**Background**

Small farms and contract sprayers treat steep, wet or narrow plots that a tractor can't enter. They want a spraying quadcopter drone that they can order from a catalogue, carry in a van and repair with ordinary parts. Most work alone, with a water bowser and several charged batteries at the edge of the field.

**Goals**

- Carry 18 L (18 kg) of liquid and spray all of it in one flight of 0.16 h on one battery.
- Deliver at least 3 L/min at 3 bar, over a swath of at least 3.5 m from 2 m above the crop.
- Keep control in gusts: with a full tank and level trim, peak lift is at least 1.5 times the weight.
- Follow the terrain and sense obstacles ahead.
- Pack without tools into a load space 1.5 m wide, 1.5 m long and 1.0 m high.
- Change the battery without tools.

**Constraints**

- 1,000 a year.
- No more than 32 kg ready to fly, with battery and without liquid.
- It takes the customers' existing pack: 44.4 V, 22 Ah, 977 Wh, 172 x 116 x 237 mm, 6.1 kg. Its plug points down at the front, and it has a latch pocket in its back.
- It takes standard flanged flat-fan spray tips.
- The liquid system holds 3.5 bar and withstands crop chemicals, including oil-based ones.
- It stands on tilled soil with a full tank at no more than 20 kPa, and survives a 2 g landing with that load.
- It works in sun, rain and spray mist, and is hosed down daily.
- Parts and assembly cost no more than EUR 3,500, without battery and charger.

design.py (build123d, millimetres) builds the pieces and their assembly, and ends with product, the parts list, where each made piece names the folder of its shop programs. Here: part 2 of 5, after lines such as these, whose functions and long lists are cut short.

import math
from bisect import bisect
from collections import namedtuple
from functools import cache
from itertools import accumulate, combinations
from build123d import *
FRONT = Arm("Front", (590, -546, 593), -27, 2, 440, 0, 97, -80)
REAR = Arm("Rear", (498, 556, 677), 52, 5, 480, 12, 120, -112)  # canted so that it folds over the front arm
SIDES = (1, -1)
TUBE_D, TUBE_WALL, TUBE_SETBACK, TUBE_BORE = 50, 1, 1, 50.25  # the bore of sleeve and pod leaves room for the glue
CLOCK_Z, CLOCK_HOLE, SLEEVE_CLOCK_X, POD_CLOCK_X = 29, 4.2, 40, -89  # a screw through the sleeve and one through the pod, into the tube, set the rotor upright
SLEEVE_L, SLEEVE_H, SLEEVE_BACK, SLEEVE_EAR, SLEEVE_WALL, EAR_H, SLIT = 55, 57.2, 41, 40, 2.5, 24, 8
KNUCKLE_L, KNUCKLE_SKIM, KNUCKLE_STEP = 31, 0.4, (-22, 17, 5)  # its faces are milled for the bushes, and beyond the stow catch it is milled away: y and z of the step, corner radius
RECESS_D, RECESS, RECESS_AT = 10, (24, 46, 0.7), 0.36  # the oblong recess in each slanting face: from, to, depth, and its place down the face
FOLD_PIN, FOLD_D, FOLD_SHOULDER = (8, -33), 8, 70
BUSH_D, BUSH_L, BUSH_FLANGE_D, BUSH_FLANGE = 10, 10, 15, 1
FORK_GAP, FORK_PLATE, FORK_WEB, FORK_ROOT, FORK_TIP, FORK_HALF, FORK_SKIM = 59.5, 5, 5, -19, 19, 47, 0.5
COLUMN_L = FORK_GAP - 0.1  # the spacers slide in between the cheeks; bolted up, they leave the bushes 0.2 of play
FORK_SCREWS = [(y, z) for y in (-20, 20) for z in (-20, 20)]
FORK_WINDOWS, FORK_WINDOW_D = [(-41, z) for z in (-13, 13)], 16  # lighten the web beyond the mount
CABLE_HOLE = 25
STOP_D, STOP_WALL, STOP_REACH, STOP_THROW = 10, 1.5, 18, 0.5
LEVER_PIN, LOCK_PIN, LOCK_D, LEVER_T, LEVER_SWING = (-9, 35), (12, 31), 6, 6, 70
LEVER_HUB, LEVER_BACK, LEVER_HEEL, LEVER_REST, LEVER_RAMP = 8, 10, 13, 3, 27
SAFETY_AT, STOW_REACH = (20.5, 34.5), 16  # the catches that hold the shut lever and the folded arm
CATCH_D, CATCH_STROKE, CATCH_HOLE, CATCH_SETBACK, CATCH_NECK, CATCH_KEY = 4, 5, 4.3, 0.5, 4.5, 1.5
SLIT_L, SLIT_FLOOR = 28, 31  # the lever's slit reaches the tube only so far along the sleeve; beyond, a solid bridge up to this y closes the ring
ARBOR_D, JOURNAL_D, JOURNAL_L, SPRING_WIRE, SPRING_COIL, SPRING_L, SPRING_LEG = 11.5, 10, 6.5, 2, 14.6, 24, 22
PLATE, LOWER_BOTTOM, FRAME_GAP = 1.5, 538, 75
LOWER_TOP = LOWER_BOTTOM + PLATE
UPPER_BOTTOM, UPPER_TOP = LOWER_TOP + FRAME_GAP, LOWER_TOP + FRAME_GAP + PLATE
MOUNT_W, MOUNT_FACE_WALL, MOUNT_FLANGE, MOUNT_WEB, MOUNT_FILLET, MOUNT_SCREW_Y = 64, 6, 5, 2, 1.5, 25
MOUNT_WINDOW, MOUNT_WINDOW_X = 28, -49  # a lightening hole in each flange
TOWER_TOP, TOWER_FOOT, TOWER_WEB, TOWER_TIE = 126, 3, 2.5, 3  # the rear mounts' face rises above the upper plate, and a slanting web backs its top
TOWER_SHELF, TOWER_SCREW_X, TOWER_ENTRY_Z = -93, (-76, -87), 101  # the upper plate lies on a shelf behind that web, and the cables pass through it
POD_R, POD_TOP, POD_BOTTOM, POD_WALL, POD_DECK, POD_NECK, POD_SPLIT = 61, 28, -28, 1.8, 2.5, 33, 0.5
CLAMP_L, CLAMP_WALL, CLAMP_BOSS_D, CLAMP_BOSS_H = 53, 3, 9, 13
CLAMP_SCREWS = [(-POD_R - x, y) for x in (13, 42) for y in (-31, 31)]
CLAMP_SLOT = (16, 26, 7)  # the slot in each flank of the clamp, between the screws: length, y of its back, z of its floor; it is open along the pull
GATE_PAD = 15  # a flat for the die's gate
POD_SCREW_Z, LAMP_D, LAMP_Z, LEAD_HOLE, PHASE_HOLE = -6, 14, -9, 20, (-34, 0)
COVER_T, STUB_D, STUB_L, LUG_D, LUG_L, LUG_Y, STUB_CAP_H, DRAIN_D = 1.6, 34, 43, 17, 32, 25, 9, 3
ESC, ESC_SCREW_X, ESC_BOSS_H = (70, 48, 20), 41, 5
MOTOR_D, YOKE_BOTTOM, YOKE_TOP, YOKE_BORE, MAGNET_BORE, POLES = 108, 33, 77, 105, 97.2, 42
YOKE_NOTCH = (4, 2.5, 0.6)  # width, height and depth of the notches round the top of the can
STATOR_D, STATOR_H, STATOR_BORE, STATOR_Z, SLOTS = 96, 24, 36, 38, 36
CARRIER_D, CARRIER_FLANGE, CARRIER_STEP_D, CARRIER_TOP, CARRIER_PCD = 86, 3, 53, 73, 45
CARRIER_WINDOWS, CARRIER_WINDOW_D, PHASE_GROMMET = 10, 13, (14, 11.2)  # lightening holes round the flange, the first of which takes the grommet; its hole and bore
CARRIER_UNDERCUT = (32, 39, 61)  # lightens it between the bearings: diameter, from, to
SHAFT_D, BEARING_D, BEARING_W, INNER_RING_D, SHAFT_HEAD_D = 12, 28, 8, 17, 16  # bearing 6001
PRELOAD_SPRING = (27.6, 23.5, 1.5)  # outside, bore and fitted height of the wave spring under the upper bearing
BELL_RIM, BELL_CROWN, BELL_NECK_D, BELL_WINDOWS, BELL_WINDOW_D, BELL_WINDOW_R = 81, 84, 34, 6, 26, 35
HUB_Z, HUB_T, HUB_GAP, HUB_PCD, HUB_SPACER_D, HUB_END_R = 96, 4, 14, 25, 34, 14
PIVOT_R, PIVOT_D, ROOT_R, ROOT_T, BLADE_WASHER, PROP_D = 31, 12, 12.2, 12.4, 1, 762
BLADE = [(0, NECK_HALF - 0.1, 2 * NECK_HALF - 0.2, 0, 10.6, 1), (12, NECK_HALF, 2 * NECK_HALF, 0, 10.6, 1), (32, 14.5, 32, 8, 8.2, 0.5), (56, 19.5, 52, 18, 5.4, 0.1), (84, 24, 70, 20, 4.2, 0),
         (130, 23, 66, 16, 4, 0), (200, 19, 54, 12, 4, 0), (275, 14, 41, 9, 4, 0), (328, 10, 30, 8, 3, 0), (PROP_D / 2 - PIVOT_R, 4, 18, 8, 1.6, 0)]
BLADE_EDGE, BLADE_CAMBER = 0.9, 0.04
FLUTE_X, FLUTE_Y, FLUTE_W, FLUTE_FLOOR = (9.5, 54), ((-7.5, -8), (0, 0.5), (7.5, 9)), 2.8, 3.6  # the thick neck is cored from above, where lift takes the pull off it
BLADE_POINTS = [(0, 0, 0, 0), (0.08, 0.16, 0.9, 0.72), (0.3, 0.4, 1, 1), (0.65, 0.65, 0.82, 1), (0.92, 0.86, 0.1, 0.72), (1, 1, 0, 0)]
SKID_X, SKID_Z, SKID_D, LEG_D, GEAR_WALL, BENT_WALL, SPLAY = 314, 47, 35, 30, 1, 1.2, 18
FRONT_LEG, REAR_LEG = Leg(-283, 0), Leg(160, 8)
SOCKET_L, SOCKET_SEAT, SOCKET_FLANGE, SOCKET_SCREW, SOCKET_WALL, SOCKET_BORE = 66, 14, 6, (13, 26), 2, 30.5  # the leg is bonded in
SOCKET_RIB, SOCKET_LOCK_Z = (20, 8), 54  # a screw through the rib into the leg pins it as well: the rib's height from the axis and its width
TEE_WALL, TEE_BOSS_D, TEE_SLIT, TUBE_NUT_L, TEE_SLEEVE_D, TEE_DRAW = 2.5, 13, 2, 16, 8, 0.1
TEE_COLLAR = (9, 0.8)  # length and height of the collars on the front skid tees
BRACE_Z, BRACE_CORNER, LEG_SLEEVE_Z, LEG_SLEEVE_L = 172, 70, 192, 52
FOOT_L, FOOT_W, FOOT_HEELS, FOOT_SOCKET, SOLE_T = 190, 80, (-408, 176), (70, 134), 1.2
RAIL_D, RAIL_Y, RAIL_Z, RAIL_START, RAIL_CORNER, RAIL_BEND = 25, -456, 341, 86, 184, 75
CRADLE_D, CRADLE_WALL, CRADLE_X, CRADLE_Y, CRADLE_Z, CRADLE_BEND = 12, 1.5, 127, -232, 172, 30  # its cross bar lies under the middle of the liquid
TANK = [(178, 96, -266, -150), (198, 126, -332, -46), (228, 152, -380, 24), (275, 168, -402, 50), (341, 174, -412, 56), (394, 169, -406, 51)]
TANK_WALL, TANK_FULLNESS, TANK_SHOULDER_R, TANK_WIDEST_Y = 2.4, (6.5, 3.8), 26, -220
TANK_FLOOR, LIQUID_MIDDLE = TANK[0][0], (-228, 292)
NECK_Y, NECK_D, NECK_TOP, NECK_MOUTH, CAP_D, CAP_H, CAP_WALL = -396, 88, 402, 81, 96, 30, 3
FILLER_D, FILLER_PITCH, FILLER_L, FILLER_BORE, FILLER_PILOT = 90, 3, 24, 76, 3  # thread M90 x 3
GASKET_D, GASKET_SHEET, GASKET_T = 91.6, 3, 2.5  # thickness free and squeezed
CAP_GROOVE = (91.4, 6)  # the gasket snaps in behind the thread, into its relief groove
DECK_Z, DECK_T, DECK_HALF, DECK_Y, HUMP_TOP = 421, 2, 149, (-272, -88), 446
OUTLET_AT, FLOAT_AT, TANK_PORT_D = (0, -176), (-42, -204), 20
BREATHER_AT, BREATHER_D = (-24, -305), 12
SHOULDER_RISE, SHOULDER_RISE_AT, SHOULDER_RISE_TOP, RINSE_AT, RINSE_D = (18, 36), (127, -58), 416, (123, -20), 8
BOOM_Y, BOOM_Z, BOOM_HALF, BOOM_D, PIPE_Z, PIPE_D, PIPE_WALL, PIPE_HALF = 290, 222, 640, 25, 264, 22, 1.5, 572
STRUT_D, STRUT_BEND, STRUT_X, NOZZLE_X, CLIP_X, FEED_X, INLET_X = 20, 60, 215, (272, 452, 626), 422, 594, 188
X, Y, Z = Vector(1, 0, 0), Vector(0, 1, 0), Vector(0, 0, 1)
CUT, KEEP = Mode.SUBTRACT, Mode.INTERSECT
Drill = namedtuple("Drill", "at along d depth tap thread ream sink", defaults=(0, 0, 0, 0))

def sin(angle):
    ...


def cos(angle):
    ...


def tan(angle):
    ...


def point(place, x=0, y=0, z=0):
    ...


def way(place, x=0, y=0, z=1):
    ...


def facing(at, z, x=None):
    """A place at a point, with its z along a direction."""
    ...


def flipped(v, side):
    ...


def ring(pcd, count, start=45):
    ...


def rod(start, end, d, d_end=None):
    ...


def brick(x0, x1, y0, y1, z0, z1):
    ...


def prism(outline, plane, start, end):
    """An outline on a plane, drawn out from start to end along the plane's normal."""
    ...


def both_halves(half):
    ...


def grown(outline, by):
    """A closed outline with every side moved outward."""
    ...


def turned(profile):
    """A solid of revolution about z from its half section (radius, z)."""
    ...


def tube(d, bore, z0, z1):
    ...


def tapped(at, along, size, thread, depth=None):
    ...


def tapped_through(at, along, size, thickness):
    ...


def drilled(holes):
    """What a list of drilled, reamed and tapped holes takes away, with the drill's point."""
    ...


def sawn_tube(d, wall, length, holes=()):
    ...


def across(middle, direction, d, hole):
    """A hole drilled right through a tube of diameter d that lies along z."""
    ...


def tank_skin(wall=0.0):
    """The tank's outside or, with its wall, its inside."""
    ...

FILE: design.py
def tank_holes():
    return [*(Drill(Vector(x, y, TANK_FLOOR), Z, TANK_PORT_D, TANK_WALL + 2) for x, y in (OUTLET_AT, FLOAT_AT)), Drill(Vector(*BREATHER_AT, HUMP_TOP), -Z, BREATHER_D, TANK_WALL + 2),
            Drill(Vector(*RINSE_AT, TANK[-1][0]), -Z, RINSE_D, TANK_WALL + 2)]


@cache
def make_tank():
    with BuildPart() as tank:
        add(tank_skin())
        add(tank_skin(TANK_WALL), mode=CUT)
        add(rod((0, NECK_Y, NECK_TOP - 5), (0, NECK_Y, NECK_TOP + 1), NECK_MOUTH), mode=CUT)
        add(drilled(tank_holes()), mode=CUT)
    return tank.part


FILLER = [(FILLER_BORE / 2, -FILLER_PILOT), (NECK_MOUTH / 2 - 0.5, -FILLER_PILOT), (NECK_MOUTH / 2 - 0.1, 0.4 - FILLER_PILOT), (NECK_MOUTH / 2 - 0.1, 0), (FILLER_D / 2, 0),
          (FILLER_D / 2, FILLER_L - 2), (FILLER_D / 2 - 2, FILLER_L), (FILLER_BORE / 2, FILLER_L)]
CAP_RIM = GASKET_T + CAP_WALL + 3 - CAP_H


def make_filler_neck():
    """Spin-welded onto the tank."""
    return turned(FILLER)


@cache
def make_tank_cap(bore=FILLER_D, draft=0, machined=True):
    """From the filler neck's rim. It is moulded with a smaller, drafted bore, in which the groove and the thread are cut."""
    r, top = CAP_D / 2, GASKET_T + CAP_WALL
    with BuildPart() as cap:
        add(turned([(bore / 2 + (GASKET_T - CAP_RIM) * tan(draft), CAP_RIM), (r + 0.1, CAP_RIM), (r - 0.3, top - 2.5), (r - 3, top), (r - 10, top), (r - 14, top + 3), (0, top + 3), (0, top),
                    (r - 15, top), (r - 11, GASKET_T), (bore / 2, GASKET_T)]))
        if machined:
            add(tube(CAP_GROOVE[0], FILLER_BORE, GASKET_T - CAP_GROOVE[1], GASKET_T), mode=CUT)
        for k in range(24):  # grip ribs
            add(Rot(0, 0, 15 * k) * rod((r - 0.7, 0, CAP_RIM), (r - 0.7, 0, top - 4), 2.8, 2))
    return cap.part


@cache
def make_cap_gasket():
    with BuildPart() as gasket:
        with BuildSketch():
            Circle(GASKET_D / 2)
            Circle(FILLER_BORE / 2, mode=CUT)
        extrude(amount=GASKET_SHEET)
    return gasket.part


# ======== Where the arms lie
def arm_frame(arm, side):
    """On the tube's axis at the sleeve's inner end, x outward."""
    return Pos(flipped(arm.pod, side)) * Rot(0, 0, arm.sweep if side > 0 else 180 - arm.sweep) * Rot(0, -arm.rise, 0) * Pos(-arm.length, 0, 0)


def hand(arm, side):
    """1 where the fold bolt stands on the -y side of the arm's frame."""
    return side if arm is REAR else -side


def hinge_frame(arm, side):
    return arm_frame(arm, side) * Rot(-arm.cant if hand(arm, side) > 0 else 180 + arm.cant, 0, 0)


def on_hinge(arm, side, at, z, turn=0):
    """A place on the hinge with z upward, whichever way up the fork is fitted."""
    return arm_frame(arm, side) * Rot(-hand(arm, side) * arm.cant, 0, 0) * Pos(at[0], hand(arm, side) * at[1], z) * Rot(turn, 0, 0)


def pod_frame(arm, side):
    return arm_frame(arm, side) * Pos(arm.length, 0, 0)


def mount_frame(arm, side):
    root = arm_frame(arm, side).position
    return Pos(root.X, root.Y, LOWER_TOP) * Rot(0, 0, arm.sweep if side > 0 else 180 - arm.sweep)


def mount_face(arm, z):
    """x of the mount's outer face at a height above the lower plate."""
    return (FORK_ROOT - FORK_WEB) / cos(arm.rise) - (z + LOWER_TOP - arm_frame(arm, 1).position.Z) * tan(arm.rise)


def tower_web(z, inward=0.0):
    """x and z of a point on the rear mount's slanting web, or so far under its outer face."""
    lean = (mount_face(REAR, TOWER_TOP) - MOUNT_FACE_WALL - REAR.mount) / (TOWER_TOP - MOUNT_FLANGE)
    return (REAR.mount + lean * (z - MOUNT_FLANGE) + inward * math.hypot(1, lean), z)


def on_tower_web(z):
    """In the mount's frame, z out of the web."""
    (x, _), (top, _) = tower_web(z), tower_web(z + 1)
    return facing((x, 0, z), (-1, 0, top - x), Y)


def cable_entry(arm, side):
    """Where the cables meet the mount, z out of its back."""
    if arm is FRONT:
        return facing(point(arm_frame(arm, side), arm.mount / cos(arm.rise)), way(mount_frame(arm, side), -1, 0, 0))
    return mount_frame(arm, side) * on_tower_web(TOWER_ENTRY_Z)


def mount_screws(arm, side, top):
    """Points in the aircraft's frame. Two of each leg socket's screws go into the mount as well."""
    if arm is FRONT:
        spots = [(x, s * MOUNT_SCREW_Y) for x in (-43, -68) for s in (SIDES if top else (-side,))]
    else:
        spots = [(x, s * MOUNT_SCREW_Y) for x in (TOWER_SCREW_X if top else (-32, -58)) for s in SIDES]
    return [point(mount_frame(arm, side), x, y, FRAME_GAP * top) for x, y in spots]


def shared_screws(arm, side):
    return socket_screws(FRONT_LEG, side)[:2] if arm is FRONT else socket_screws(REAR_LEG, side)[2:]


# ======== Arm mounts and hinges
@cache
def mount_profile(arm):
    """The extrusion, in x and z: a box at the front; at the rear three triangles, which meet where the upper plate is screwed on."""
    back, roof = arm.mount, FRAME_GAP - MOUNT_FLANGE
    face = lambda z, inward=0: (mount_face(arm, z) - inward / cos(arm.rise), z)
    if arm is FRONT:
        outline, inside_corners = [(back, FRAME_GAP), (back, 0), face(0), face(FRAME_GAP)], []
        hollows = [[(back + MOUNT_WEB, roof), (back + MOUNT_WEB, MOUNT_FLANGE), face(MOUNT_FLANGE, MOUNT_FACE_WALL), face(roof, MOUNT_FACE_WALL)]]
    else:
        tie, inside_corners = FRAME_GAP - TOWER_TIE, [tower_web(FRAME_GAP), tower_web(roof)]
        outline = [(back, MOUNT_FLANGE), (back, 0), face(0), face(TOWER_TOP), tower_web(TOWER_TOP), inside_corners[0], (TOWER_SHELF, FRAME_GAP), (TOWER_SHELF, roof), inside_corners[1]]
        under_web = lambda z: Vector(tower_web(z, TOWER_WEB))
        apex = Axis(under_web(0), under_web(1) - under_web(0)).intersect(Plane(Vector(face(0, MOUNT_FACE_WALL)), z_dir=(cos(arm.rise), sin(arm.rise), 0)))
        hollows = [[tower_web(tie, MOUNT_WEB), tower_web(MOUNT_FLANGE, MOUNT_WEB), face(MOUNT_FLANGE, TOWER_FOOT), face(tie - 20, TOWER_FOOT), face(tie - 8, MOUNT_FACE_WALL), face(tie, MOUNT_FACE_WALL)],
                   [tower_web(FRAME_GAP, TOWER_WEB), face(FRAME_GAP, MOUNT_FACE_WALL), (apex.X, apex.Y)]]
    with BuildSketch() as rooms:
        for hollow in hollows:
            Polygon(*grown(hollow, 0), align=None)
        if arm is REAR:
            with BuildLine():
                Line(tower_web(FRAME_GAP, TOWER_WEB / 2), face(0))
            trace(line_width=MOUNT_WEB, mode=CUT)
        fillet(rooms.vertices(), MOUNT_FILLET)
    with BuildSketch() as profile:
        Polygon(*grown(outline, 0), align=None)
        for corner in inside_corners:
            fillet(profile.vertices().sort_by_distance(corner)[0], MOUNT_FILLET)
        add(rooms.sketch, mode=CUT)
    return profile.sketch


def mount_holes(arm, side):
    local = mount_frame(arm, side).inverse()
    hinge, inward = local * hinge_frame(arm, side), way(local * arm_frame(arm, side), -1, 0, 0)
    below = mount_screws(arm, side, False) + [Vector(p.X, p.Y, LOWER_TOP) for p in shared_screws(arm, side)]
    face, wall = FORK_ROOT - FORK_WEB, MOUNT_FACE_WALL
    windows = [Drill(Vector(MOUNT_WINDOW_X, 0, 0), Z, MOUNT_WINDOW, MOUNT_FLANGE + 2)]
    if arm is FRONT:
        passage = [Drill(point(hinge, face), inward, CABLE_HOLE, round(face - arm.mount + 3))]
        windows.append(Drill(Vector(MOUNT_WINDOW_X, 0, FRAME_GAP), -Z, MOUNT_WINDOW, MOUNT_FLANGE + 2))
    else:
        entry, web = on_tower_web(TOWER_ENTRY_Z), on_tower_web(FRAME_GAP / 2)
        passage = [Drill(point(hinge, face), inward, CABLE_HOLE, wall + 1), Drill(entry.position, -way(entry), CABLE_HOLE, TOWER_WEB + 1)]
        windows += [Drill(web.position, -way(web), MOUNT_WINDOW, MOUNT_WEB + 1), Drill(Vector(mount_face(arm, FRAME_GAP / 2), 0, FRAME_GAP / 2), inward, MOUNT_WINDOW, TOWER_FOOT + 0.5)]
    above = mount_screws(arm, side, True) + [flipped((*splash_screw(1), UPPER_BOTTOM), side)] * (arm is REAR)
    return [*passage, *windows, *(tapped_through(point(hinge, face, y, z), inward, 5, wall) for y, z in FORK_SCREWS),
            *(tapped_through(point(local, *p), Z, 4, MOUNT_FLANGE) for p in below),
            *(tapped_through(point(local, *p), -Z, 4, MOUNT_FLANGE) for p in above)]


@cache
def make_arm_mount(arm, side):
    """Stands between the plates and carries the fork."""
    with BuildPart() as mount:
        with BuildSketch(Plane.XZ):
            add(mount_profile(arm))
        extrude(amount=MOUNT_W / 2, both=True)
        add(drilled(mount_holes(arm, side)), mode=CUT)
    return mount.part


def stop_pin(arm):
    """Where the sleeved cross bolt stands that the arm sleeve's back meets when the arm is folded."""
    off = SLEEVE_BACK + FOLD_PIN[1] + STOP_D / 2
    return (FOLD_PIN[0] - off * sin(arm.fold) + STOP_REACH * cos(arm.fold), FOLD_PIN[1] - off * cos(arm.fold) - STOP_REACH * sin(arm.fold))


def fork_profile(stock=0.0):
    """The extrusion has stock on the cheeks' inner faces."""
    inner, outer, back = FORK_GAP / 2, FORK_GAP / 2 + FORK_PLATE, FORK_ROOT - FORK_WEB
    step = [] if stock else [(FORK_ROOT + FORK_SKIM, inner)]
    half = [(FORK_ROOT, inner - 2 * FORK_SKIM), (FORK_ROOT + FORK_SKIM, inner - FORK_SKIM), *step, (FORK_TIP - 1 - stock, inner - stock), (FORK_TIP, inner + 1), (FORK_TIP, outer - 3), (FORK_TIP - 3, outer), (back + 4, outer), (back, outer - 4)]
    return half + [(x, -z) for x, z in reversed(half)]


def stow_pin(arm):
    """Where the stow catch hangs, under the hole in the folded sleeve's knuckle."""
    return (FOLD_PIN[0] + STOW_REACH * cos(arm.fold), FOLD_PIN[1] - STOW_REACH * sin(arm.fold))


def fork_end(arm):
    """y of the fork's end beyond the stop and the stow catch."""
    return round(min(stop_pin(arm)[1] - 8, stow_pin(arm)[1] - 7))


def fork_plan(arm):
    """The cheeks' outline: round the stop and the fold bolt, and cut back on the lever's side."""
    back, end = FORK_ROOT - FORK_WEB, fork_end(arm)
    with BuildSketch() as plan:
        Polygon((back, end), (round(stow_pin(arm)[0] + 3), end), (FORK_TIP, FOLD_PIN[1] - 10), (FORK_TIP, 16), (-1, FORK_HALF), (back, FORK_HALF), align=None)
        fillet([v for v in plan.vertices() if v.X > -5], 10)
    return plan.sketch


def fork_holes(arm):
    top, through = FORK_GAP / 2 + FORK_PLATE, FORK_GAP + 2 * FORK_PLATE + 2
    return [Drill(Vector(*FOLD_PIN, top), -Z, FOLD_D - 0.2, through, ream=FOLD_D), *(Drill(Vector(*at, s * top), Z * -s, 6.2, FORK_PLATE + 2) for at in (LEVER_PIN, stop_pin(arm)) for s in SIDES),
            *(tapped_through((*stow_pin(arm), s * top), Z * -s, 6, FORK_PLATE) for s in SIDES),
            Drill(Vector(FORK_ROOT - FORK_WEB, 0, 0), X, CABLE_HOLE, FORK_WEB + 2), *(Drill(Vector(FORK_ROOT - FORK_WEB, y, z), X, 5.5, FORK_WEB + 2) for y, z in FORK_SCREWS),
            *(Drill(Vector(FORK_ROOT - FORK_WEB, y, z), X, FORK_WINDOW_D, FORK_WEB + 2) for y, z in FORK_WINDOWS)]


@cache
def make_fork(arm):
    with BuildPart() as fork:
        with BuildSketch(Plane.XZ):
            Polygon(*grown(fork_profile(), 0), align=None)
        extrude(amount=-fork_end(arm), both=True)
        extrude(fork_plan(arm), amount=FORK_GAP, both=True, mode=KEEP)
        add(drilled(fork_holes(arm)), mode=CUT)
    return fork.part


SLEEVE_FLAT = TUBE_D / 2 + SLEEVE_WALL
SLEEVE_SLANT = [(11.5, SLEEVE_FLAT), (26.5, EAR_H / 2)]


@cache
def sleeve_profile():
    """The extrusion, in y and z: an eight-sided ring with a hollow knuckle on one side and a rib for the ears on the other."""
    top, flat, short = SLEEVE_H / 2 + KNUCKLE_SKIM, SLEEVE_FLAT, SLEEVE_SLANT[0][0]
    half = [(-SLEEVE_BACK, top - 2), (-SLEEVE_BACK + 2, top), (-26, top), (-22, 21.5), (-18, 21.5), (-short, flat), (-5.5, flat), (-4, CLOCK_Z), (4, CLOCK_Z), (5.5, flat),
            *SLEEVE_SLANT, (SLEEVE_EAR - 1, EAR_H / 2), (SLEEVE_EAR, EAR_H / 2 - 1)]
    with BuildSketch() as hollow:
        with Locations((SLEEVE_WALL - SLEEVE_BACK, 0)):
            Rectangle(20, 2 * (top - BUSH_L - 1), align=(Align.MIN, Align.CENTER))
        Circle(flat, mode=CUT)
        fillet(hollow.vertices(), 1)
    with BuildSketch() as profile:
        Polygon(*grown(half + [(y, -z) for y, z in reversed(half)], 0), align=None)
        Circle(TUBE_BORE / 2, mode=CUT)
        add(hollow.sketch, mode=CUT)
    return profile.sketch


def sleeve_holes():
    """The holes for the catches and the clocking screw are in both faces, as the sleeve is fitted either way up."""
    ear = (EAR_H - SLIT) / 2
    either_way = [hole for s in SIDES for hole in (tapped((*SAFETY_AT, s * EAR_H / 2), Z * -s, 6, ear + 2, ear + 4), tapped_through((SLEEVE_CLOCK_X, 0, s * CLOCK_Z), Z * -s, 4, CLOCK_Z - TUBE_D / 2),
                                                  Drill(Vector(FOLD_PIN[0] + STOW_REACH, FOLD_PIN[1], s * SLEEVE_H / 2), Z * -s, CATCH_HOLE, BUSH_L + 3))]
    return [Drill(Vector(*FOLD_PIN, SLEEVE_H / 2), -Z, BUSH_D - 0.2, SLEEVE_H + 2, ream=BUSH_D), Drill(Vector(*LOCK_PIN, EAR_H / 2), -Z, LOCK_D, EAR_H + 2), *either_way]


def recess_middle():
    """y and z of the centre of the round that hollows the upper recess."""
    top, foot = map(Vector, SLEEVE_SLANT)
    return tuple(top + (foot - top) * RECESS_AT + Z.cross(foot - top).normalized() * (RECESS_D / 2 - RECESS[2]))[:2]


@cache
def make_arm_sleeve():
    (step_y, step_z, corner), (y, z) = KNUCKLE_STEP, recess_middle()
    with BuildPart() as recess:
        with BuildSketch():
            SlotCenterPoint((sum(RECESS[:2]) / 2, 0), (RECESS[1], 0), RECESS_D)
            split(bisect_by=Plane.XZ)
        revolve(axis=Axis.X)
    with BuildPart() as sleeve:
        with BuildSketch(Plane.YZ):
            add(sleeve_profile())
        extrude(amount=SLEEVE_L)
        with BuildSketch(Plane.XZ):
            SlotOverall(2 * SLIT_L, SLIT)
        extrude(amount=-SLEEVE_EAR, mode=CUT)
        add(brick(0, SLEEVE_L, SLIT_FLOOR, SLEEVE_EAR, -SLIT / 2, SLIT / 2), mode=CUT)
        add([brick(0, SLEEVE_L, -SLEEVE_BACK, step_y, s * SLEEVE_H / 2, s * SLEEVE_H) for s in SIDES], mode=CUT)
        add(brick(KNUCKLE_L, SLEEVE_L, -SLEEVE_BACK, -SLEEVE_FLAT - 0.5, -SLEEVE_H, SLEEVE_H), mode=CUT)
        with BuildSketch(Plane.XZ.offset(-step_y)):
            with Locations(*((KNUCKLE_L + SLEEVE_L / 2, s * (step_z + SLEEVE_H / 2)) for s in SIDES)):
                RectangleRounded(SLEEVE_L, SLEEVE_H, corner)
        extrude(amount=SLEEVE_BACK, mode=CUT)
        add([Pos(0, y, s * z) * recess.part for s in SIDES], mode=CUT)
        add(drilled(sleeve_holes()), mode=CUT)
    return sleeve.part


@cache
def lever_outline():
    """About its pivot. The hook's face is square to the line from the pivot to the lock pin; one heel meets the fork's web when it is open,
    the other when the arm is folded away, so that the ramp waits for the lock pin."""
    pin = Vector(LOCK_PIN) - Vector(LEVER_PIN)
    out = pin.normalized()
    face, seat = pin + out * (LOCK_D / 2 + 0.05), pin.Y + LOCK_D / 2
    on_face = lambda y: (face.X + (y - face.Y) * -out.Y / out.X, y)
    heel = math.degrees(math.acos((FORK_ROOT - LEVER_PIN[0]) / LEVER_HEEL)) - LEVER_SWING
    rest = (FORK_ROOT - LEVER_PIN[0]) / cos(225 - LEVER_REST)
    with BuildSketch() as lever:
        Polygon((-7, -2), (rest * cos(225), rest * sin(225)), (-7.5, -10.5), (0, -LEVER_HUB + 1), (12, seat), on_face(seat), on_face(-8), (26, -8), (26 + 9 / tan(LEVER_RAMP), 1), (60, 1),
                (74, 8), (72, 14), (58, LEVER_BACK), (9, LEVER_BACK), (LEVER_HEEL * cos(heel), LEVER_HEEL * sin(heel)), (-3, 6), align=None)
        fillet([v for v in lever.vertices() if v.X > 25], 2.5)
        Circle(LEVER_HUB)
    return lever.sketch


def lever_holes():
    return [Drill(Vector(0, 0, LEVER_T), -Z, JOURNAL_D, LEVER_T + 2), Drill(Vector(SAFETY_AT) - Vector(LEVER_PIN) + Z * LEVER_T, -Z, CATCH_HOLE, LEVER_T + 2)]


@cache
def make_lock_lever():
    with BuildPart() as lever:
        extrude(lever_outline(), amount=LEVER_T)
        add(drilled(lever_holes()), mode=CUT)
    return lever.part


def bush_profile(d, bore, length, edge=0.4):
    return [(bore / 2, 0), (d / 2 - edge, 0), (d / 2, edge), (d / 2, length - edge), (d / 2 - edge, length), (bore / 2, length)]


LEVER_BUSH_L = (COLUMN_L - JOURNAL_L) / 2
STOP_SLEEVE = bush_profile(STOP_D, STOP_D - 2 * STOP_WALL, COLUMN_L, 0.3)
STOP_BUSH = bush_profile(-2 * LEVER_PIN[0], 0, LEVER_BUSH_L)

STOP_BUSH_HOLES = [Drill(Vector(0, -STOP_THROW, LEVER_BUSH_L), -Z, 6.2, LEVER_BUSH_L + 2), Drill(Vector(0, -LEVER_PIN[0], LEVER_BUSH_L / 2), -Y, 3, 4)]
SPRING_ARBOR = [(3.1, 0), (JOURNAL_D / 2 - 0.525, 0), (JOURNAL_D / 2 - 0.125, 0.4), (JOURNAL_D / 2 - 0.125, JOURNAL_L), *((r, z + JOURNAL_L) for r, z in bush_profile(ARBOR_D, 6.2, LEVER_BUSH_L, 0.2)[1:])]


@cache
def make_stop_bush():
    """An eccentric stop for the open arm: a pin in its side hole turns it until the hook has no play, and the bolt clamps it."""
    with BuildPart() as bush:
        add(turned(STOP_BUSH))
        add(drilled(STOP_BUSH_HOLES), mode=CUT)
    return bush.part


def make_stop_sleeve():
    return turned(STOP_SLEEVE)


def make_spring_arbor():
    """The lever turns on its journal; with the stop bush it makes a solid column between the cheeks."""
    return turned(SPRING_ARBOR)


def spring_tips():
    """The torsion spring's ends about the lever's pivot: on the fork's web, and over the lever's back."""
    r = SPRING_WIRE / 2
    return Vector(FORK_ROOT - LEVER_PIN[0] + r + 0.2, 10, LEVER_T / 2 + 1 + SPRING_L - r), Vector(SPRING_LEG, LEVER_BACK + r, -1)


def make_lock_spring():
    r, low = SPRING_WIRE / 2, LEVER_T / 2 + 1
    fixed, moving = spring_tips()
    knee = Vector(moving.X, moving.Y, low + r)
    with BuildPart() as spring:
        add(tube(SPRING_COIL + SPRING_WIRE, SPRING_COIL - SPRING_WIRE, low, low + SPRING_L))
        add([rod((-SPRING_COIL / 2 * cos(20), -SPRING_COIL / 2 * sin(-20), fixed.Z - 0.1), fixed, SPRING_WIRE), rod((-1, SPRING_COIL / 2, knee.Z + 0.1), knee, SPRING_WIRE), rod(knee + Z * r, moving, SPRING_WIRE)])
    return spring.part


def tube_length(arm):
    return arm.length - POD_R - TUBE_SETBACK - 1


def make_arm_tube(arm):
    """x is up. The canted rear hinge has a clocking hole for the right side and one for the left."""
    hole = lambda x, turn: Drill(Vector(TUBE_D / 2 * cos(turn), TUBE_D / 2 * sin(turn), x - TUBE_SETBACK), Vector(-cos(turn), -sin(turn), 0), CLOCK_HOLE, TUBE_WALL + 1)
    with BuildPart() as carbon:
        add(turned(bush_profile(TUBE_D, TUBE_D - 2 * TUBE_WALL, tube_length(arm))))
        add(drilled([hole(arm.length + POD_CLOCK_X, 0), *(hole(SLEEVE_CLOCK_X, turn) for turn in sorted({arm.cant, -arm.cant}))]), mode=CUT)
    return carbon.part


# ======== Pods
@cache
def pod_plan(inset=0.0):
    """Round, but drawn out to a flat where the tube meets it."""
    r = POD_R - inset
    turn = 2 * math.degrees(math.atan(POD_NECK / POD_R))
    corner, touch = (-r, r * POD_NECK / POD_R), (-r * cos(turn), r * sin(turn))
    with BuildSketch() as plan:
        with BuildLine():
            ThreePointArc((touch[0], -touch[1]), (r, 0), touch)
            Polyline(touch, corner, (corner[0], -corner[1]), (touch[0], -touch[1]))
        make_face()
        fillet([v for v in plan.vertices() if v.X < -r + 0.1], 9 - inset)
    return plan.sketch


def pod_room(inset):
    with BuildPart() as room:
        extrude(Pos(0, 0, POD_BOTTOM) * pod_plan(inset), amount=POD_TOP - POD_BOTTOM - inset * POD_DECK / POD_WALL, taper=1)
        fillet(room.faces().sort_by(Axis.Z)[-1].edges(), 1.5)
    return room.part


def half_clamp(start):
    """Half a sleeve round the tube, above the split, with its flanges and screw bosses."""
    end, r = -POD_R - CLAMP_L, TUBE_D / 2 + CLAMP_WALL
    with BuildPart() as half:
        add(rod((end, 0, 0), (start, 0, 0), 2 * r))
        split(bisect_by=Plane((end, 0, POD_SPLIT), z_dir=(cos(2), 0, -sin(2))))
        split(bisect_by=Plane.XY.offset(POD_SPLIT))
        (x0, y), (x1, _) = CLAMP_SCREWS[1], CLAMP_SCREWS[-1]
        with BuildSketch(Plane.XY.offset(POD_SPLIT)):
            with Locations(((x0 + x1) / 2, 0)):
                RectangleRounded(x0 - x1 + CLAMP_BOSS_D + 4, 2 * y + CLAMP_BOSS_D + 2, 6)
        extrude(amount=3.5, taper=1.5)
        length, back, floor = CLAMP_SLOT
        with BuildSketch(Plane.XY.offset(floor)):
            with Locations(*(((x0 + x1) / 2, s * (back + CLAMP_WALL)) for s in SIDES)):
                RectangleRounded(length, 2 * CLAMP_WALL, 1)
        extrude(amount=floor, taper=-2, mode=CUT)
        add([rod((x, y, POD_SPLIT), (x, y, CLAMP_BOSS_H), CLAMP_BOSS_D + 0.8, CLAMP_BOSS_D) for x, y in CLAMP_SCREWS])
        add([rod((x, y, 0), (x, y, POD_SPLIT + 1), CLAMP_BOSS_D - 0.2, CLAMP_BOSS_D) for x, y in CLAMP_SCREWS])  # pads on which the two halves meet
        add(rod((end - 1, 0, 0), (-POD_R, 0, 0), TUBE_BORE).split(Plane((-POD_R, 0, POD_SPLIT), z_dir=(cos(1.5), 0, sin(1.5))), Keep.BOTTOM), mode=CUT)
    return half.part


def pod_holes():
    side = POD_R + (POD_SCREW_Z - POD_SPLIT) * tan(1)
    return [Drill(Vector(-POD_R, 0, 0), X, LEAD_HOLE, 6), Drill(Vector(POD_R, 0, LAMP_Z), -X, LAMP_D, 6), *(Drill(Vector(0, s * side, POD_SCREW_Z), Y * -s, 3.4, 6) for s in SIDES),
            *(tapped_through((x, y, 0), Z, 4, CLAMP_BOSS_H) for x, y in CLAMP_SCREWS),
            *(Drill(Vector(x, y, POD_TOP), -Z, 4.5, POD_DECK + 2) for x, y in ring(CARRIER_PCD, 4)), tapped_through((POD_CLOCK_X, 0, CLOCK_Z), -Z, 4, CLOCK_Z - TUBE_D / 2)]


@cache
def make_pod(machined=True):
    with BuildPart() as pod:
        extrude(Pos(0, 0, POD_SPLIT) * pod_plan(), amount=POD_TOP - POD_SPLIT, taper=1)
        fillet(pod.faces().sort_by(Axis.Z)[-1].edges(), 2.5)
        extrude(Pos(0, 0, POD_SPLIT) * pod_plan(), amount=POD_BOTTOM - POD_SPLIT, taper=1)
        add(half_clamp(-POD_R + POD_WALL + 1))
        add(rod((POD_CLOCK_X, 0, TUBE_D / 2 + 1), (POD_CLOCK_X, 0, CLOCK_Z), 10.4, 10))
        with BuildSketch(Plane.XY.offset(POD_SPLIT)):  # the clamp's flanges and two ribs run on into the flanks
            with Locations((CLAMP_SCREWS[0][0], 0)):
                Rectangle(24, 2 * CLAMP_SCREWS[1][1] + CLAMP_BOSS_D + 2, align=(Align.MIN, Align.CENTER))
                Rectangle(24, TUBE_D + CLAMP_WALL, align=(Align.MIN, Align.CENTER), mode=CUT)
        extrude(amount=3.5, taper=1.5)
        with BuildSketch(Plane.XY.offset(POD_SPLIT)):
            with Locations(*CLAMP_SCREWS[:2]):
                Rectangle(20, 3.4, align=(Align.MIN, Align.CENTER))
        extrude(amount=CLAMP_BOSS_H - POD_SPLIT - 1, taper=1.5)
        add(brick(-GATE_PAD / 2, GATE_PAD / 2, -POD_R, POD_R, POD_SPLIT - 1.4, POD_SPLIT + 1.4))
        add(pod_room(POD_WALL), mode=CUT)
        add([rod((0, 0, POD_TOP - POD_DECK), (0, 0, POD_TOP), 31, 30.6), rod((*PHASE_HOLE, POD_TOP - POD_DECK), (*PHASE_HOLE, POD_TOP), PHASE_GROMMET[0] + 3.8, PHASE_GROMMET[0] + 3.4)], mode=CUT)
        if machined:
            add(drilled(pod_holes()), mode=CUT)
    return pod.part


def clamp_cap_holes():
    return [Drill(Vector(x, y, CLAMP_BOSS_H), -Z, 4.5, CLAMP_BOSS_H + 1) for x, y in CLAMP_SCREWS]


@cache
def make_clamp_cap(machined=True):
    with BuildPart() as cap:
        add(half_clamp(-POD_R - 0.5))
        split(bisect_by=Plane((-POD_R - 0.5, 0, POD_SPLIT), z_dir=(cos(2), 0, sin(2))), keep=Keep.BOTTOM)
        if machined:
            add(drilled(clamp_cap_holes()), mode=CUT)
    return cap.part


POST_Y = POD_R - POD_WALL - 0.55


def pod_cover_holes():
    top = POD_BOTTOM + ESC_BOSS_H
    return [*(tapped_through((0, s * (POST_Y - 0.1), POD_SCREW_Z), Y * -s, 3, 6) for s in SIDES), *(tapped_through((s * ESC_SCREW_X, 0, top), -Z, 3, ESC_BOSS_H + COVER_T) for s in SIDES),
            *(Drill(Vector(0, y, POD_BOTTOM - COVER_T - length), Z, DRAIN_D, COVER_T + 2) for y, length in ((0, STUB_L), (LUG_Y, LUG_L), (-LUG_Y, LUG_L)))]  # drains


def stub_cups(wall):
    low = POD_BOTTOM - COVER_T
    top = POD_BOTTOM if wall else low + 1
    cups = [(0, STUB_D, STUB_L), *((s * LUG_Y, LUG_D, LUG_L) for s in SIDES)]
    return [rod((0, y, low - l + wall), (0, y, top), d - 2 * wall - 1.2, d - 2 * wall + 1.4) for y, d, l in cups]


@cache
def make_pod_cover(machined=True):
    """Closes the pod and cools the speed controller; the stub under it is the mount for an optional nozzle, and drains the pod."""
    with BuildPart() as cover:
        extrude(Pos(0, 0, POD_BOTTOM) * pod_plan(0.5), amount=-COVER_T, taper=1)
        with BuildSketch(Plane.XY.offset(POD_BOTTOM)):  # spigot and posts
            add(pod_plan(POD_WALL + 0.2))
            add(pod_plan(POD_WALL + 0.2 + COVER_T), mode=CUT)
        extrude(amount=2.5)
        for s in SIDES:
            with BuildSketch(Plane.XY.offset(POD_BOTTOM)):
                with Locations((0, s * (POST_Y - 3))):
                    RectangleRounded(8, 6.6, 1)
            extrude(amount=POD_SCREW_Z + 5 - POD_BOTTOM, taper=1)
            add(rod((s * ESC_SCREW_X, 0, POD_BOTTOM), (s * ESC_SCREW_X, 0, POD_BOTTOM + ESC_BOSS_H), 7.4, 7))
        add(stub_cups(0))
        with BuildSketch(Plane.XY.offset(POD_BOTTOM - COVER_T)):
            Rectangle(10, 2 * LUG_Y)
        extrude(amount=-LUG_L, taper=1.5)
        add(stub_cups(COVER_T), mode=CUT)
        if machined:
            add(drilled(pod_cover_holes()), mode=CUT)
    return cover.part


STUB_CAP = [(DRAIN_D / 2 + 0.6, -3), (STUB_D / 2 + 1.5, -3), (STUB_D / 2 + 2.5, -2), (STUB_D / 2 + 2.5, STUB_CAP_H - 3), (STUB_D / 2 - 1, STUB_CAP_H - 3), (STUB_D / 2 - 1.1, 0), (DRAIN_D / 2 + 0.5, 0)]


def make_stub_cap():
    return turned(STUB_CAP)


# ======== Motors; all are drawn in the pod's frame
UPPER_BEARING, LOWER_BEARING = CARRIER_TOP - BEARING_W, POD_TOP
SEAT_R, FLOAT_R = BEARING_D / 2 - 0.007, BEARING_D / 2 + 0.009  # the lower bearing is pressed into 28 N7 and takes the thrust; the upper one slides in 28 G7 on its wave spring
SPRING_SEAT = UPPER_BEARING - PRELOAD_SPRING[2]
CARRIER = [(SEAT_R, POD_TOP + 0.4), (SEAT_R + 0.4, POD_TOP), (CARRIER_D / 2 - 0.4, POD_TOP), (CARRIER_D / 2, POD_TOP + 0.4), (CARRIER_D / 2, POD_TOP + CARRIER_FLANGE), (CARRIER_STEP_D / 2, POD_TOP + CARRIER_FLANGE),
           (CARRIER_STEP_D / 2, STATOR_Z), (STATOR_BORE / 2 - 0.02, STATOR_Z), (STATOR_BORE / 2 - 0.02, STATOR_Z + STATOR_H), (STATOR_BORE / 2 - 1.5, STATOR_Z + STATOR_H + 3),
           (STATOR_BORE / 2 - 1.5, CARRIER_TOP - 0.5), (STATOR_BORE / 2 - 2, CARRIER_TOP), (FLOAT_R + 0.4, CARRIER_TOP),
           (FLOAT_R, CARRIER_TOP - 0.4), (FLOAT_R, SPRING_SEAT), (12.5, SPRING_SEAT), (12.5, LOWER_BEARING + BEARING_W), (SEAT_R, LOWER_BEARING + BEARING_W)]


def carrier_holes():
    windows = ring(-2 * PHASE_HOLE[0], CARRIER_WINDOWS, 180)[1:]
    return [*(tapped_through((x, y, POD_TOP), Z, 4, STATOR_Z - POD_TOP) for x, y in ring(CARRIER_PCD, 4)), Drill(Vector(*PHASE_HOLE, POD_TOP), Z, PHASE_GROMMET[0], CARRIER_FLANGE + 2),
            *(Drill(Vector(x, y, POD_TOP), Z, CARRIER_WINDOW_D, CARRIER_FLANGE + 2) for x, y in windows)]


@cache
def make_stator_carrier():
    with BuildPart() as carrier:
        add(turned(CARRIER))
        add(tube(CARRIER_UNDERCUT[0], SHAFT_D, *CARRIER_UNDERCUT[1:]), mode=CUT)
        add(drilled(carrier_holes()), mode=CUT)
    return carrier.part


BELL_UNDER, BELL_LAND = BELL_RIM - 0.5, INNER_RING_D / 2 - 0.5
BELL_RECESS = (BELL_NECK_D / 2, YOKE_BORE / 2 - 2)
BELL = [(SHAFT_D / 2, CARRIER_TOP), (BELL_LAND, CARRIER_TOP), (BELL_LAND, CARRIER_TOP + 1), (YOKE_BORE / 2 - 0.5, CARRIER_TOP + 1), (YOKE_BORE / 2 - 0.02, CARRIER_TOP + 1.5), (YOKE_BORE / 2 - 0.02, YOKE_TOP),
        (MOTOR_D / 2, YOKE_TOP), (MOTOR_D / 2, BELL_RIM - 1), (MOTOR_D / 2 - 4, BELL_RIM + 1.5), (BELL_NECK_D / 2 + 2, BELL_CROWN), (BELL_NECK_D / 2, BELL_CROWN + 2),
        (BELL_NECK_D / 2, HUB_Z - 0.5), (BELL_NECK_D / 2 - 0.5, HUB_Z), (SHAFT_D / 2 + 0.5, HUB_Z), (SHAFT_D / 2, HUB_Z - 0.5)]


def bell_holes():
    return [tapped((x, y, HUB_Z), -Z, 4, 10, 13) for x, y in ring(HUB_PCD, 4)]


def bell_windows():
    return ring(2 * BELL_WINDOW_R, BELL_WINDOWS, 0)


@cache
def make_bell():
    with BuildPart() as bell:
        add(turned(BELL))
        add(tube(2 * BELL_RECESS[1], 2 * BELL_RECESS[0], CARRIER_TOP, BELL_UNDER), mode=CUT)
        add([rod((x, y, BELL_UNDER - 1), (x, y, HUB_Z), BELL_WINDOW_D) for x, y in bell_windows()], mode=CUT)
        add(drilled(bell_holes()), mode=CUT)
    return bell.part


SHAFT_END, SHAFT_TOP, SHAFT_PRESS = POD_TOP + 0.5, HUB_Z + 7, 0.04
SHAFT = [(0, SHAFT_END), (SHAFT_D / 2 - 0.5, SHAFT_END), (SHAFT_D / 2, SHAFT_END + 0.5), (SHAFT_D / 2, CARRIER_TOP + 1), ((SHAFT_D + SHAFT_PRESS) / 2, CARRIER_TOP + 2),
         ((SHAFT_D + SHAFT_PRESS) / 2, HUB_Z), (SHAFT_HEAD_D / 2 - 0.07, HUB_Z), (SHAFT_HEAD_D / 2 - 0.07, SHAFT_TOP - 0.5), (SHAFT_HEAD_D / 2 - 0.57, SHAFT_TOP), (0, SHAFT_TOP)]
SHAFT_HOLE = tapped((0, 0, SHAFT_END), Z, 6, 12, 16)
SHAFT_BORE = Drill(Z * SHAFT_TOP, -Z, 8, 52)  # lightens it
THRUST_WASHER = bush_profile(INNER_RING_D - 0.5, 6.4, 3, 0.3)
BEARING_SPACER = bush_profile(15, SHAFT_D + 0.2, UPPER_BEARING - LOWER_BEARING - BEARING_W, 0.2)


@cache
def make_motor_shaft():
    """Its head takes the thrust from the bell and centres the hub."""
    with BuildPart() as shaft:
        add(turned(SHAFT))
        add(drilled([SHAFT_HOLE, SHAFT_BORE]), mode=CUT)
    return shaft.part


def make_bearing_spacer():
    """Between the inner rings, so that the shaft's screw does not clamp through the balls."""
    return turned(BEARING_SPACER)


def make_thrust_washer():
    return turned(THRUST_WASHER)


@cache
def make_stator():
    """Laminations with a coil on each tooth."""
    with BuildPart() as stator:
        with BuildSketch(Plane.XY.offset(STATOR_Z)):
            Circle(STATOR_D / 2)
            with PolarLocations(STATOR_D / 2, SLOTS, 180 / SLOTS):
                Rectangle(6, 1.6, mode=CUT)
            Circle(STATOR_BORE / 2, mode=CUT)
            with PolarLocations(25.5, 8):
                Circle(5, mode=CUT)
        extrude(amount=STATOR_H)
        with BuildSketch(Plane.XY.offset(STATOR_Z - 4)):
            with PolarLocations(39, SLOTS):
                Rectangle(11, 5.4)
        extrude(amount=STATOR_H + 8)
    return stator.part


@cache
def make_magnet_yoke():
    """An aluminium can round the steel ring and its magnets."""
    with BuildPart() as yoke:
        add([tube(MOTOR_D, YOKE_BORE, YOKE_BOTTOM, YOKE_TOP), tube(YOKE_BORE + 1, MAGNET_BORE + 4.6, STATOR_Z - 1, STATOR_Z + STATOR_H + 1)])
        with BuildSketch(Plane.XY.offset(STATOR_Z - 1)):
            with PolarLocations(MAGNET_BORE / 2 + 1.3, POLES):
                Rectangle(2.6, 6)
        extrude(amount=STATOR_H + 2)
        with BuildSketch(Plane.XY.offset(YOKE_TOP)):
            with PolarLocations(MOTOR_D / 2, POLES):
                Rectangle(2 * YOKE_NOTCH[2], YOKE_NOTCH[0])
        extrude(amount=-YOKE_NOTCH[1], mode=CUT)
    return yoke.part


# ======== Propellers
@cache
def hub_outline():
    with BuildSketch() as plate:
        SlotCenterToCenter(2 * PIVOT_R, 2 * HUB_END_R)
        Circle(HUB_SPACER_D / 2 + 2)
        fillet([v for v in plate.vertices() if 1 < abs(v.X) < HUB_SPACER_D / 2], 8)
        Circle(SHAFT_HEAD_D / 2, mode=CUT)
    return plate.sketch


def hub_holes(thickness=HUB_T):
    return [Drill(Vector(x, y, thickness), -Z, 4.3, thickness + 2) for x, y in ring(HUB_PCD, 4)]


def hub_plate_holes():
    return hub_holes() + [Drill(Vector(s * PIVOT_R, 0, HUB_T), -Z, 5.2, HUB_T + 2) for s in SIDES]


@cache
def make_hub_plate():
    with BuildPart() as plate:
        extrude(hub_outline(), amount=HUB_T)
        add(drilled(hub_plate_holes()), mode=CUT)
    return plate.part


HUB_SPACER = bush_profile(HUB_SPACER_D, SHAFT_HEAD_D, HUB_GAP)
BLADE_SLEEVE = bush_profile(PIVOT_D - 0.2, 5.2, HUB_GAP, 0.3)


@cache
def make_hub_spacer():
    with BuildPart() as spacer:
        add(turned(HUB_SPACER))
        add(drilled(hub_holes(HUB_GAP)), mode=CUT)
    return spacer.part


def make_blade_sleeve():
    return turned(BLADE_SLEEVE)


def camber_point(row, share, turn):
    """A point on a section's mean line, from the leading edge (0) to the trailing edge (1)."""
    x, lead, chord, pitch, _, neck = row
    y = lead - share * chord * cos(pitch)
    return Vector(x, turn * y, y * tan(pitch) + 4 * BLADE_CAMBER * chord * share * (1 - share) * (1 - neck))


def blade_section(row, turn):
    thickness, neck = row[4:]
    half = lambda foil, full: (BLADE_EDGE + (thickness - BLADE_EDGE) * (foil + (full - foil) * neck)) / 2
    skins = [[camber_point(row, share, turn) + Z * (up * half(foil, full)) for share, _, foil, full in BLADE_POINTS] for up in SIDES]
    top, bottom = (Edge.make_spline(skin, parameters=[p[1] for p in BLADE_POINTS]) for skin in skins)
    return Wire([top, Edge.make_line(skins[0][-1], skins[1][-1]), bottom, Edge.make_line(skins[1][0], skins[0][0])])


@cache
def blade_body(turn):
    return Solid.make_loft([blade_section(row, turn) for row in BLADE])


def blade_flutes(turn, more=0.0):
    (start, end), top = FLUTE_X, ROOT_T / 2 + 2
    with BuildPart() as flutes:
        with BuildSketch(Plane.XY.offset(top)):
            for near, far in FLUTE_Y:
                SlotCenterPoint(((start + end - 0.4 * abs(near)) / 2, turn * (near + far) / 2), (end, turn * far), FLUTE_W + 2 * more)
        extrude(amount=-2 * top, taper=1)
        add(Pos(0, 0, FLUTE_FLOOR - more) * blade_body(turn), mode=KEEP)
    return flutes.part


@cache
def make_blade(turn):
    """Along x from its pivot; turn is 1 for a rotor that runs counter-clockwise seen from above.
    The neck leaves the eye at its full section and blends into the aerofoil. Blades are paired by weight to 0.1 g.
    The aerofoil is full, and keeps its 4 mm far out (10 % of the chord there), which stiffens it in twist: even in warm, wet nylon, flutter lies above 6,100 rpm."""
    with BuildPart() as blade:
        add(blade_body(turn))
        with BuildSketch():
            Circle(ROOT_R)
        extrude(amount=ROOT_T / 2, both=True, taper=1.5)
        Cylinder(PIVOT_D / 2, ROOT_T, mode=CUT)
        add(blade_flutes(turn), mode=CUT)
    return blade.part


# ======== Landing gear
def leg_way(leg, side):
    """Up the leg; both legs of a side and their skid lie in one plane."""
    return Vector(-side * sin(SPLAY) * cos(leg.rake), -sin(leg.rake), cos(SPLAY) * cos(leg.rake))


def on_leg(leg, side, z):
    up = leg_way(leg, side)
    return Vector(side * SKID_X, leg.y, SKID_Z) + up * ((z - SKID_Z) / up.Z)


def socket_frame(leg, side):
    """Under the lower plate, x the way the leg leans out."""
    up = leg_way(leg, side)
    return facing(on_leg(leg, side, LOWER_BOTTOM), Z, (-up.X, -up.Y, 0))


def socket_screws(leg, side):
    return sorted((point(socket_frame(leg, side), a * SOCKET_SCREW[0], b * SOCKET_SCREW[1]) for a in SIDES for b in SIDES), key=lambda p: round(p.Y))


def socket_axis(leg):
    """The socket's own frame in that of its flange: z down the leg, x toward its rib."""
    lean = math.degrees(math.acos(leg_way(leg, 1).Z))
    return facing((0, 0, 0), (sin(lean), 0, -cos(lean)), (cos(lean), 0, sin(lean)))


SOCKET_RIM, SOCKET_DRAFT = 7, 0.55
SOCKET_LOCK = Vector(SOCKET_RIB[0] + (SOCKET_L - SOCKET_LOCK_Z) * tan(SOCKET_DRAFT), 0, SOCKET_LOCK_Z)


def socket_holes(leg):
    flange = socket_axis(leg).inverse()
    return [*(Drill(point(flange, a * SOCKET_SCREW[0], b * SOCKET_SCREW[1]), -way(flange), 4.5, SOCKET_FLANGE + 2) for a in SIDES for b in SIDES),
            Drill(Z * SOCKET_L, -Z, SOCKET_BORE, SOCKET_L - SOCKET_SEAT, sink=SOCKET_BORE + 1), tapped_through(SOCKET_LOCK, -X, 4, SOCKET_RIB[0] - SOCKET_BORE / 2)]


def socket_pin():
    """Cores the socket from the flange's side."""
    return rod((0, 0, -15), (0, 0, SOCKET_SEAT), LEG_D - 2.4, LEG_D - 3.6)


@cache
def make_leg_socket(leg, machined=True):
    plate, d = Plane(socket_axis(leg).inverse()), SOCKET_BORE + 2 * SOCKET_WALL
    with BuildPart() as flange:
        for depth, inset in ((0, 0), (SOCKET_FLANGE / -plate.z_dir.Z, 0.12)):
            with BuildSketch(Plane(Z * depth, plate.x_dir, plate.z_dir)):
                RectangleRounded(2 * (SOCKET_SCREW[0] + SOCKET_RIM - inset), 2 * (SOCKET_SCREW[1] + SOCKET_RIM - inset), SOCKET_RIM - inset)
        loft()
    with BuildPart() as socket:
        add(rod((0, 0, -15), (0, 0, SOCKET_L), d + 1.8, d))
        with BuildSketch(Plane.XY.offset(SOCKET_L)):
            with Locations((SOCKET_RIB[0], 0)):
                RectangleRounded(SOCKET_RIB[1], SOCKET_RIB[1], 1, align=(Align.MAX, Align.CENTER))
        extrude(amount=-SOCKET_L - 15, taper=-SOCKET_DRAFT)
        split(bisect_by=plate, keep=Keep.BOTTOM)
        add(flange.part)
        add([rod((0, 0, SOCKET_SEAT), (0, 0, SOCKET_L), LEG_D - 2, LEG_D - 0.6), socket_pin()], mode=CUT)
        if machined:
            add(drilled(socket_holes(leg)), mode=CUT)
    return socket.part


# A tee: the tube that runs through it and its length, the tube that ends in it and its reach, the angle between them, and whether it clamps or is bolted
Tee = namedtuple("Tee", "run length branch reach angle clamp")
Junction = namedtuple("Junction", "tee frame seat")


def junction(at, run_way, branch_way, run, length, branch, reach, clamp=False):
    """A tee at a point, with its place and how far from the run's axis the branch tube ends."""
    run_way, branch_way = Vector(run_way).normalized(), Vector(branch_way).normalized()
    run_way *= math.copysign(1, round(run_way.dot(branch_way), 6) + 0.0)
    tee = Tee(run, length, branch, reach, round(run_way.get_angle(branch_way), 3), clamp)
    return Junction(tee, facing(at, run_way.cross(branch_way), run_way), tee_seat(tee))


def tee_seat(tee):
    return round((tee.run + tee.branch * cos(tee.angle)) / 2 / sin(tee.angle) + 1.5, 1)


def tee_back(tee):
    """From the run's axis to the seat of the bolt's head."""
    return round((tee.run / 2 + TEE_WALL + TEE_BOSS_D / 2 * cos(tee.angle)) / sin(tee.angle) + 0.6, 1)


def tee_way(tee):
    return Vector(cos(tee.angle), sin(tee.angle), 0)


def tee_ear(tee):
    return Vector(0, -tee.run / 2 - TEE_WALL - 5, 0)


def tee_cross(tee):
    return tee_way(tee) * (tee.reach - 9)


EAR_T, CROSS_PAD, BORE_DRAFT, TEE_PLAY = 3.5, 0.8, 0.55, 0.25


def tee_holes(tee):
    top = tee.branch / 2 + TEE_WALL + CROSS_PAD
    if tee.clamp:
        return [Drill(tee_cross(tee) + Z * top, -Z, 4.3, 2 * top + 2)]
    return [Drill(tee_way(tee) * tee.reach, -tee_way(tee), tee.branch, round(tee.reach - tee_seat(tee), 1), sink=tee.branch + 1.2)] * (tee.angle < 90)


def tee_bore(tee):
    return tee.run + TEE_PLAY * (not tee.clamp)


def tee_slit():
    return prism([(0, -0.7), (0, 0.7), (-70, 1.5), (-70, -1.5)], Plane.YZ, -70, 70)


def tee_pin(tee, start, d):
    """A tapered core pin that draws out along y from the branch's mouth."""
    mouth = tee_way(tee) * tee.reach
    return rod((mouth.X, start, 0), (mouth.X, mouth.Y + 4, 0), d, d + 2 * (mouth.Y + 4 - start) * tan(BORE_DRAFT))


@cache
def make_tee(tee, machined=True):
    """The run lies along x. A leaning branch is cored square to the run, and drilled out."""
    out, half, r = tee_way(tee), tee.length / 2, tee.run / 2 + TEE_WALL
    back, bore = out * -tee_back(tee), tee_bore(tee)
    with BuildPart() as part:
        add(rod((-half, 0, 0), (half, 0, 0), 2 * r))
        if tee.run == SKID_D and tee.angle == 90:
            long, high = TEE_COLLAR
            add([Rot(0, 90 * s, 0) * turned([(0, half - long - high), (r, half - long - high), (r + high, half - long), (r + high, half), (0, half)]) for s in SIDES])
        add(prism(both_halves([(half - r * tan(1), -r - 1), (half, 0), (half - r * tan(1), r + 1)]), Plane.XZ, -r - 1, r + 1), mode=KEEP)
        add(rod((0, 0, 0), out * tee.reach, tee.branch + 2 * TEE_WALL))
        if tee.clamp:
            with BuildSketch():
                with Locations(tee_ear(tee) + Y * 2):
                    RectangleRounded(18, 16, 4)
            extrude(amount=TEE_SLIT / 2 + EAR_T, both=True, taper=2)
            add([rod(tee_cross(tee), tee_cross(tee) + Z * (s * (tee.branch / 2 + TEE_WALL + CROSS_PAD)), 9.6, 9) for s in SIDES])
            add(tee_slit(), mode=CUT)
            add(rod(tee_ear(tee) - Z * 10, tee_ear(tee) + Z * 10, 4.5), mode=CUT)
        else:
            add(rod((0, 0, 0), back, TEE_BOSS_D))
            if tee.branch == RAIL_D:  # a port in each face for the epoxy; a screw shuts the outer one of the rail's tee
                add([rod((0, 0, 0), (0, 0, s * (r + CROSS_PAD)), 8.6, 8) for s in SIDES])
                add(rod((0, 0, -r - 1), (0, 0, r + 1), 3.2), mode=CUT)
            add(rod((back.X * 0.92, 0, 0), (back.X * 0.92, back.Y - 2, 0), TEE_SLEEVE_D + 0.2 + (tee.angle < 90) * 0.7), mode=CUT)
        add([rod((0, 0, 0), (s * half, 0, 0), bore, bore + 2 * half * tan(BORE_DRAFT)) for s in SIDES], mode=CUT)
        if tee.angle < 90:
            add(rod((0, 0, 0), out * (tee.reach + 1), tee.branch - 0.6) & tee_pin(tee, 0, tee.branch - 2.4), mode=CUT)
        else:
            add([tee_pin(tee, tee_seat(tee), tee.branch + TEE_PLAY), tee_pin(tee, 0, tee.branch - 3)], mode=CUT)
        if machined and tee_holes(tee):
            add(drilled(tee_holes(tee)), mode=CUT)
    return part.part


def tee_sleeve(tee):
    return bush_profile(TEE_SLEEVE_D, 6.2, round(tee_back(tee) + tee_seat(tee) - TEE_DRAW, 1), 0.1)


def make_tee_sleeve(tee):
    """Carries the bolt's 4.2 kN (5 N m) across the hollow tube to the tube nut. It is a little short, so that the bolt first draws the branch home."""
    return turned(tee_sleeve(tee))


def rail_corner(side):
    return Vector(side * RAIL_CORNER, RAIL_Y, RAIL_Z)


def cradle_corner(side):
    return Vector(side * CRADLE_X, CRADLE_Y, CRADLE_Z)


def on_boom(x):
    return Vector(x, BOOM_Y, BOOM_Z)


def square_to_leg(leg, side, corner):
    """The point of a leg that a tube from a corner meets at a right angle."""
    foot, up = on_leg(leg, side, SKID_Z), leg_way(leg, side)
    return foot + up * (corner - foot).dot(up)


def brace_corner(side):
    return on_leg(FRONT_LEG, side, BRACE_Z) + Y * (BRACE_CORNER - FRONT_LEG.y)


def strut_corner(side):
    """Level with the boom, where the strut turns square to the rear leg."""
    leg, up = on_leg(REAR_LEG, side, BOOM_Z), leg_way(REAR_LEG, side)
    return Vector(side * STRUT_X, leg.Y - (side * STRUT_X - leg.X) * up.X / up.Y, BOOM_Z)


@cache
def junctions(side):
    """Every tee on one side of the aircraft."""
    def from_leg(leg, corner, *sizes):
        at = square_to_leg(leg, side, corner)
        return junction(at, leg_way(leg, side), corner - at, LEG_D, *sizes)

    leg_tee = (46, RAIL_D, 38)
    return {"Front skid tee": junction(on_leg(FRONT_LEG, side, SKID_Z), Y, leg_way(FRONT_LEG, side), SKID_D, 64, LEG_D, 50),
            "Rear skid tee": junction(on_leg(REAR_LEG, side, SKID_Z), Y, leg_way(REAR_LEG, side), SKID_D, 64, LEG_D, 48),
            "Rail tee": from_leg(FRONT_LEG, rail_corner(side), *leg_tee),
            "Front brace tee": from_leg(FRONT_LEG, brace_corner(side), *leg_tee),
            "Rear brace tee": from_leg(REAR_LEG, brace_corner(side), *leg_tee),
            "Strut tee": from_leg(REAR_LEG, strut_corner(side), 38, STRUT_D, 40),
            "Boom tee": junction(on_boom(side * STRUT_X), X, -Y, BOOM_D, 42, STRUT_D, 40, True),
            "Cradle tee": junction(on_boom(side * CRADLE_X), X, cradle_corner(side) - on_boom(side * CRADLE_X), BOOM_D, 36, CRADLE_D, 40, True)}


def branch_way(joint):
    return way(joint.frame, *tee_way(joint.tee))


def branch_end(joint):
    """The end of the branch tube, z into it."""
    return facing(joint.frame.position + branch_way(joint) * joint.seat, branch_way(joint), way(joint.frame))


def leg_frame(leg, side):
    """z up the leg from its lower end. The front legs turn so that the rail's bolt lies in x and z; the rear ones so for the strut's."""
    joints = junctions(side)
    up, bolt = leg_way(leg, side), branch_way(joints["Rail tee" if leg is FRONT_LEG else "Strut tee"])
    return facing(branch_end(joints["Front skid tee" if leg is FRONT_LEG else "Rear skid tee"]).position, up, bolt - up * bolt.dot(up))


def leg_length(leg):
    return round((on_leg(leg, 1, LOWER_BOTTOM) - leg_frame(leg, 1).position).length - SOCKET_SEAT, 1)


def leg_holes(leg):
    local, joints = leg_frame(leg, -1).inverse(), junctions(-1)
    names = ("Rail tee", "Front brace tee") if leg is FRONT_LEG else ("Strut tee", "Rear brace tee")
    pilots = [Drill(point(local, *joints[names[0]].frame.position) + Y * (s * LEG_D / 2), Y * -s, 2.3, GEAR_WALL + 2) for s in SIDES]
    locks = [leg_frame(leg, s).inverse() * socket_frame(leg, s) * socket_axis(leg) * facing((LEG_D / 2, 0, SOCKET_LOCK_Z), -X) for s in SIDES]  # one for each side of the aircraft
    return [*(across(point(local, *joints[n].frame.position), way(local, *branch_way(joints[n])), LEG_D, TEE_SLEEVE_D + 0.2) for n in names),
            *(Drill(at.position, way(at), CLOCK_HOLE, GEAR_WALL + 2) for at in locks), *pilots * (leg is FRONT_LEG)]


@cache
def make_leg(leg):
    return sawn_tube(LEG_D, GEAR_WALL, leg_length(leg), leg_holes(leg))


SKID_FRONT, SKID_L = FOOT_HEELS[0] - FOOT_SOCKET[1], FOOT_HEELS[1] - FOOT_HEELS[0] + 2 * FOOT_SOCKET[1]


def skid_holes():
    """x of the skid's frame points up the legs' plane."""
    return [across((0, 0, leg.y - SKID_FRONT), (cos(leg.rake), 0, -sin(leg.rake)), SKID_D, TEE_SLEEVE_D + 0.2) for leg in (FRONT_LEG, REAR_LEG)]


@cache
def make_skid():
    return sawn_tube(SKID_D, GEAR_WALL, SKID_L, skid_holes())


def elbow(start, corner, end):
    """A tube with one bend: its place, and its three points in its own plane, x along the first straight."""
    frame = facing(start, (corner - start).cross(end - corner), corner - start)
    return frame, [Vector(*(round(v, 2) for v in point(frame.inverse(), *p))) for p in (start, corner, end)]


def tube_end(tee, side):
    return branch_end(junctions(side)[tee]).position


def brace_line():
    return elbow(tube_end("Front brace tee", -1), brace_corner(-1), tube_end("Rear brace tee", -1))
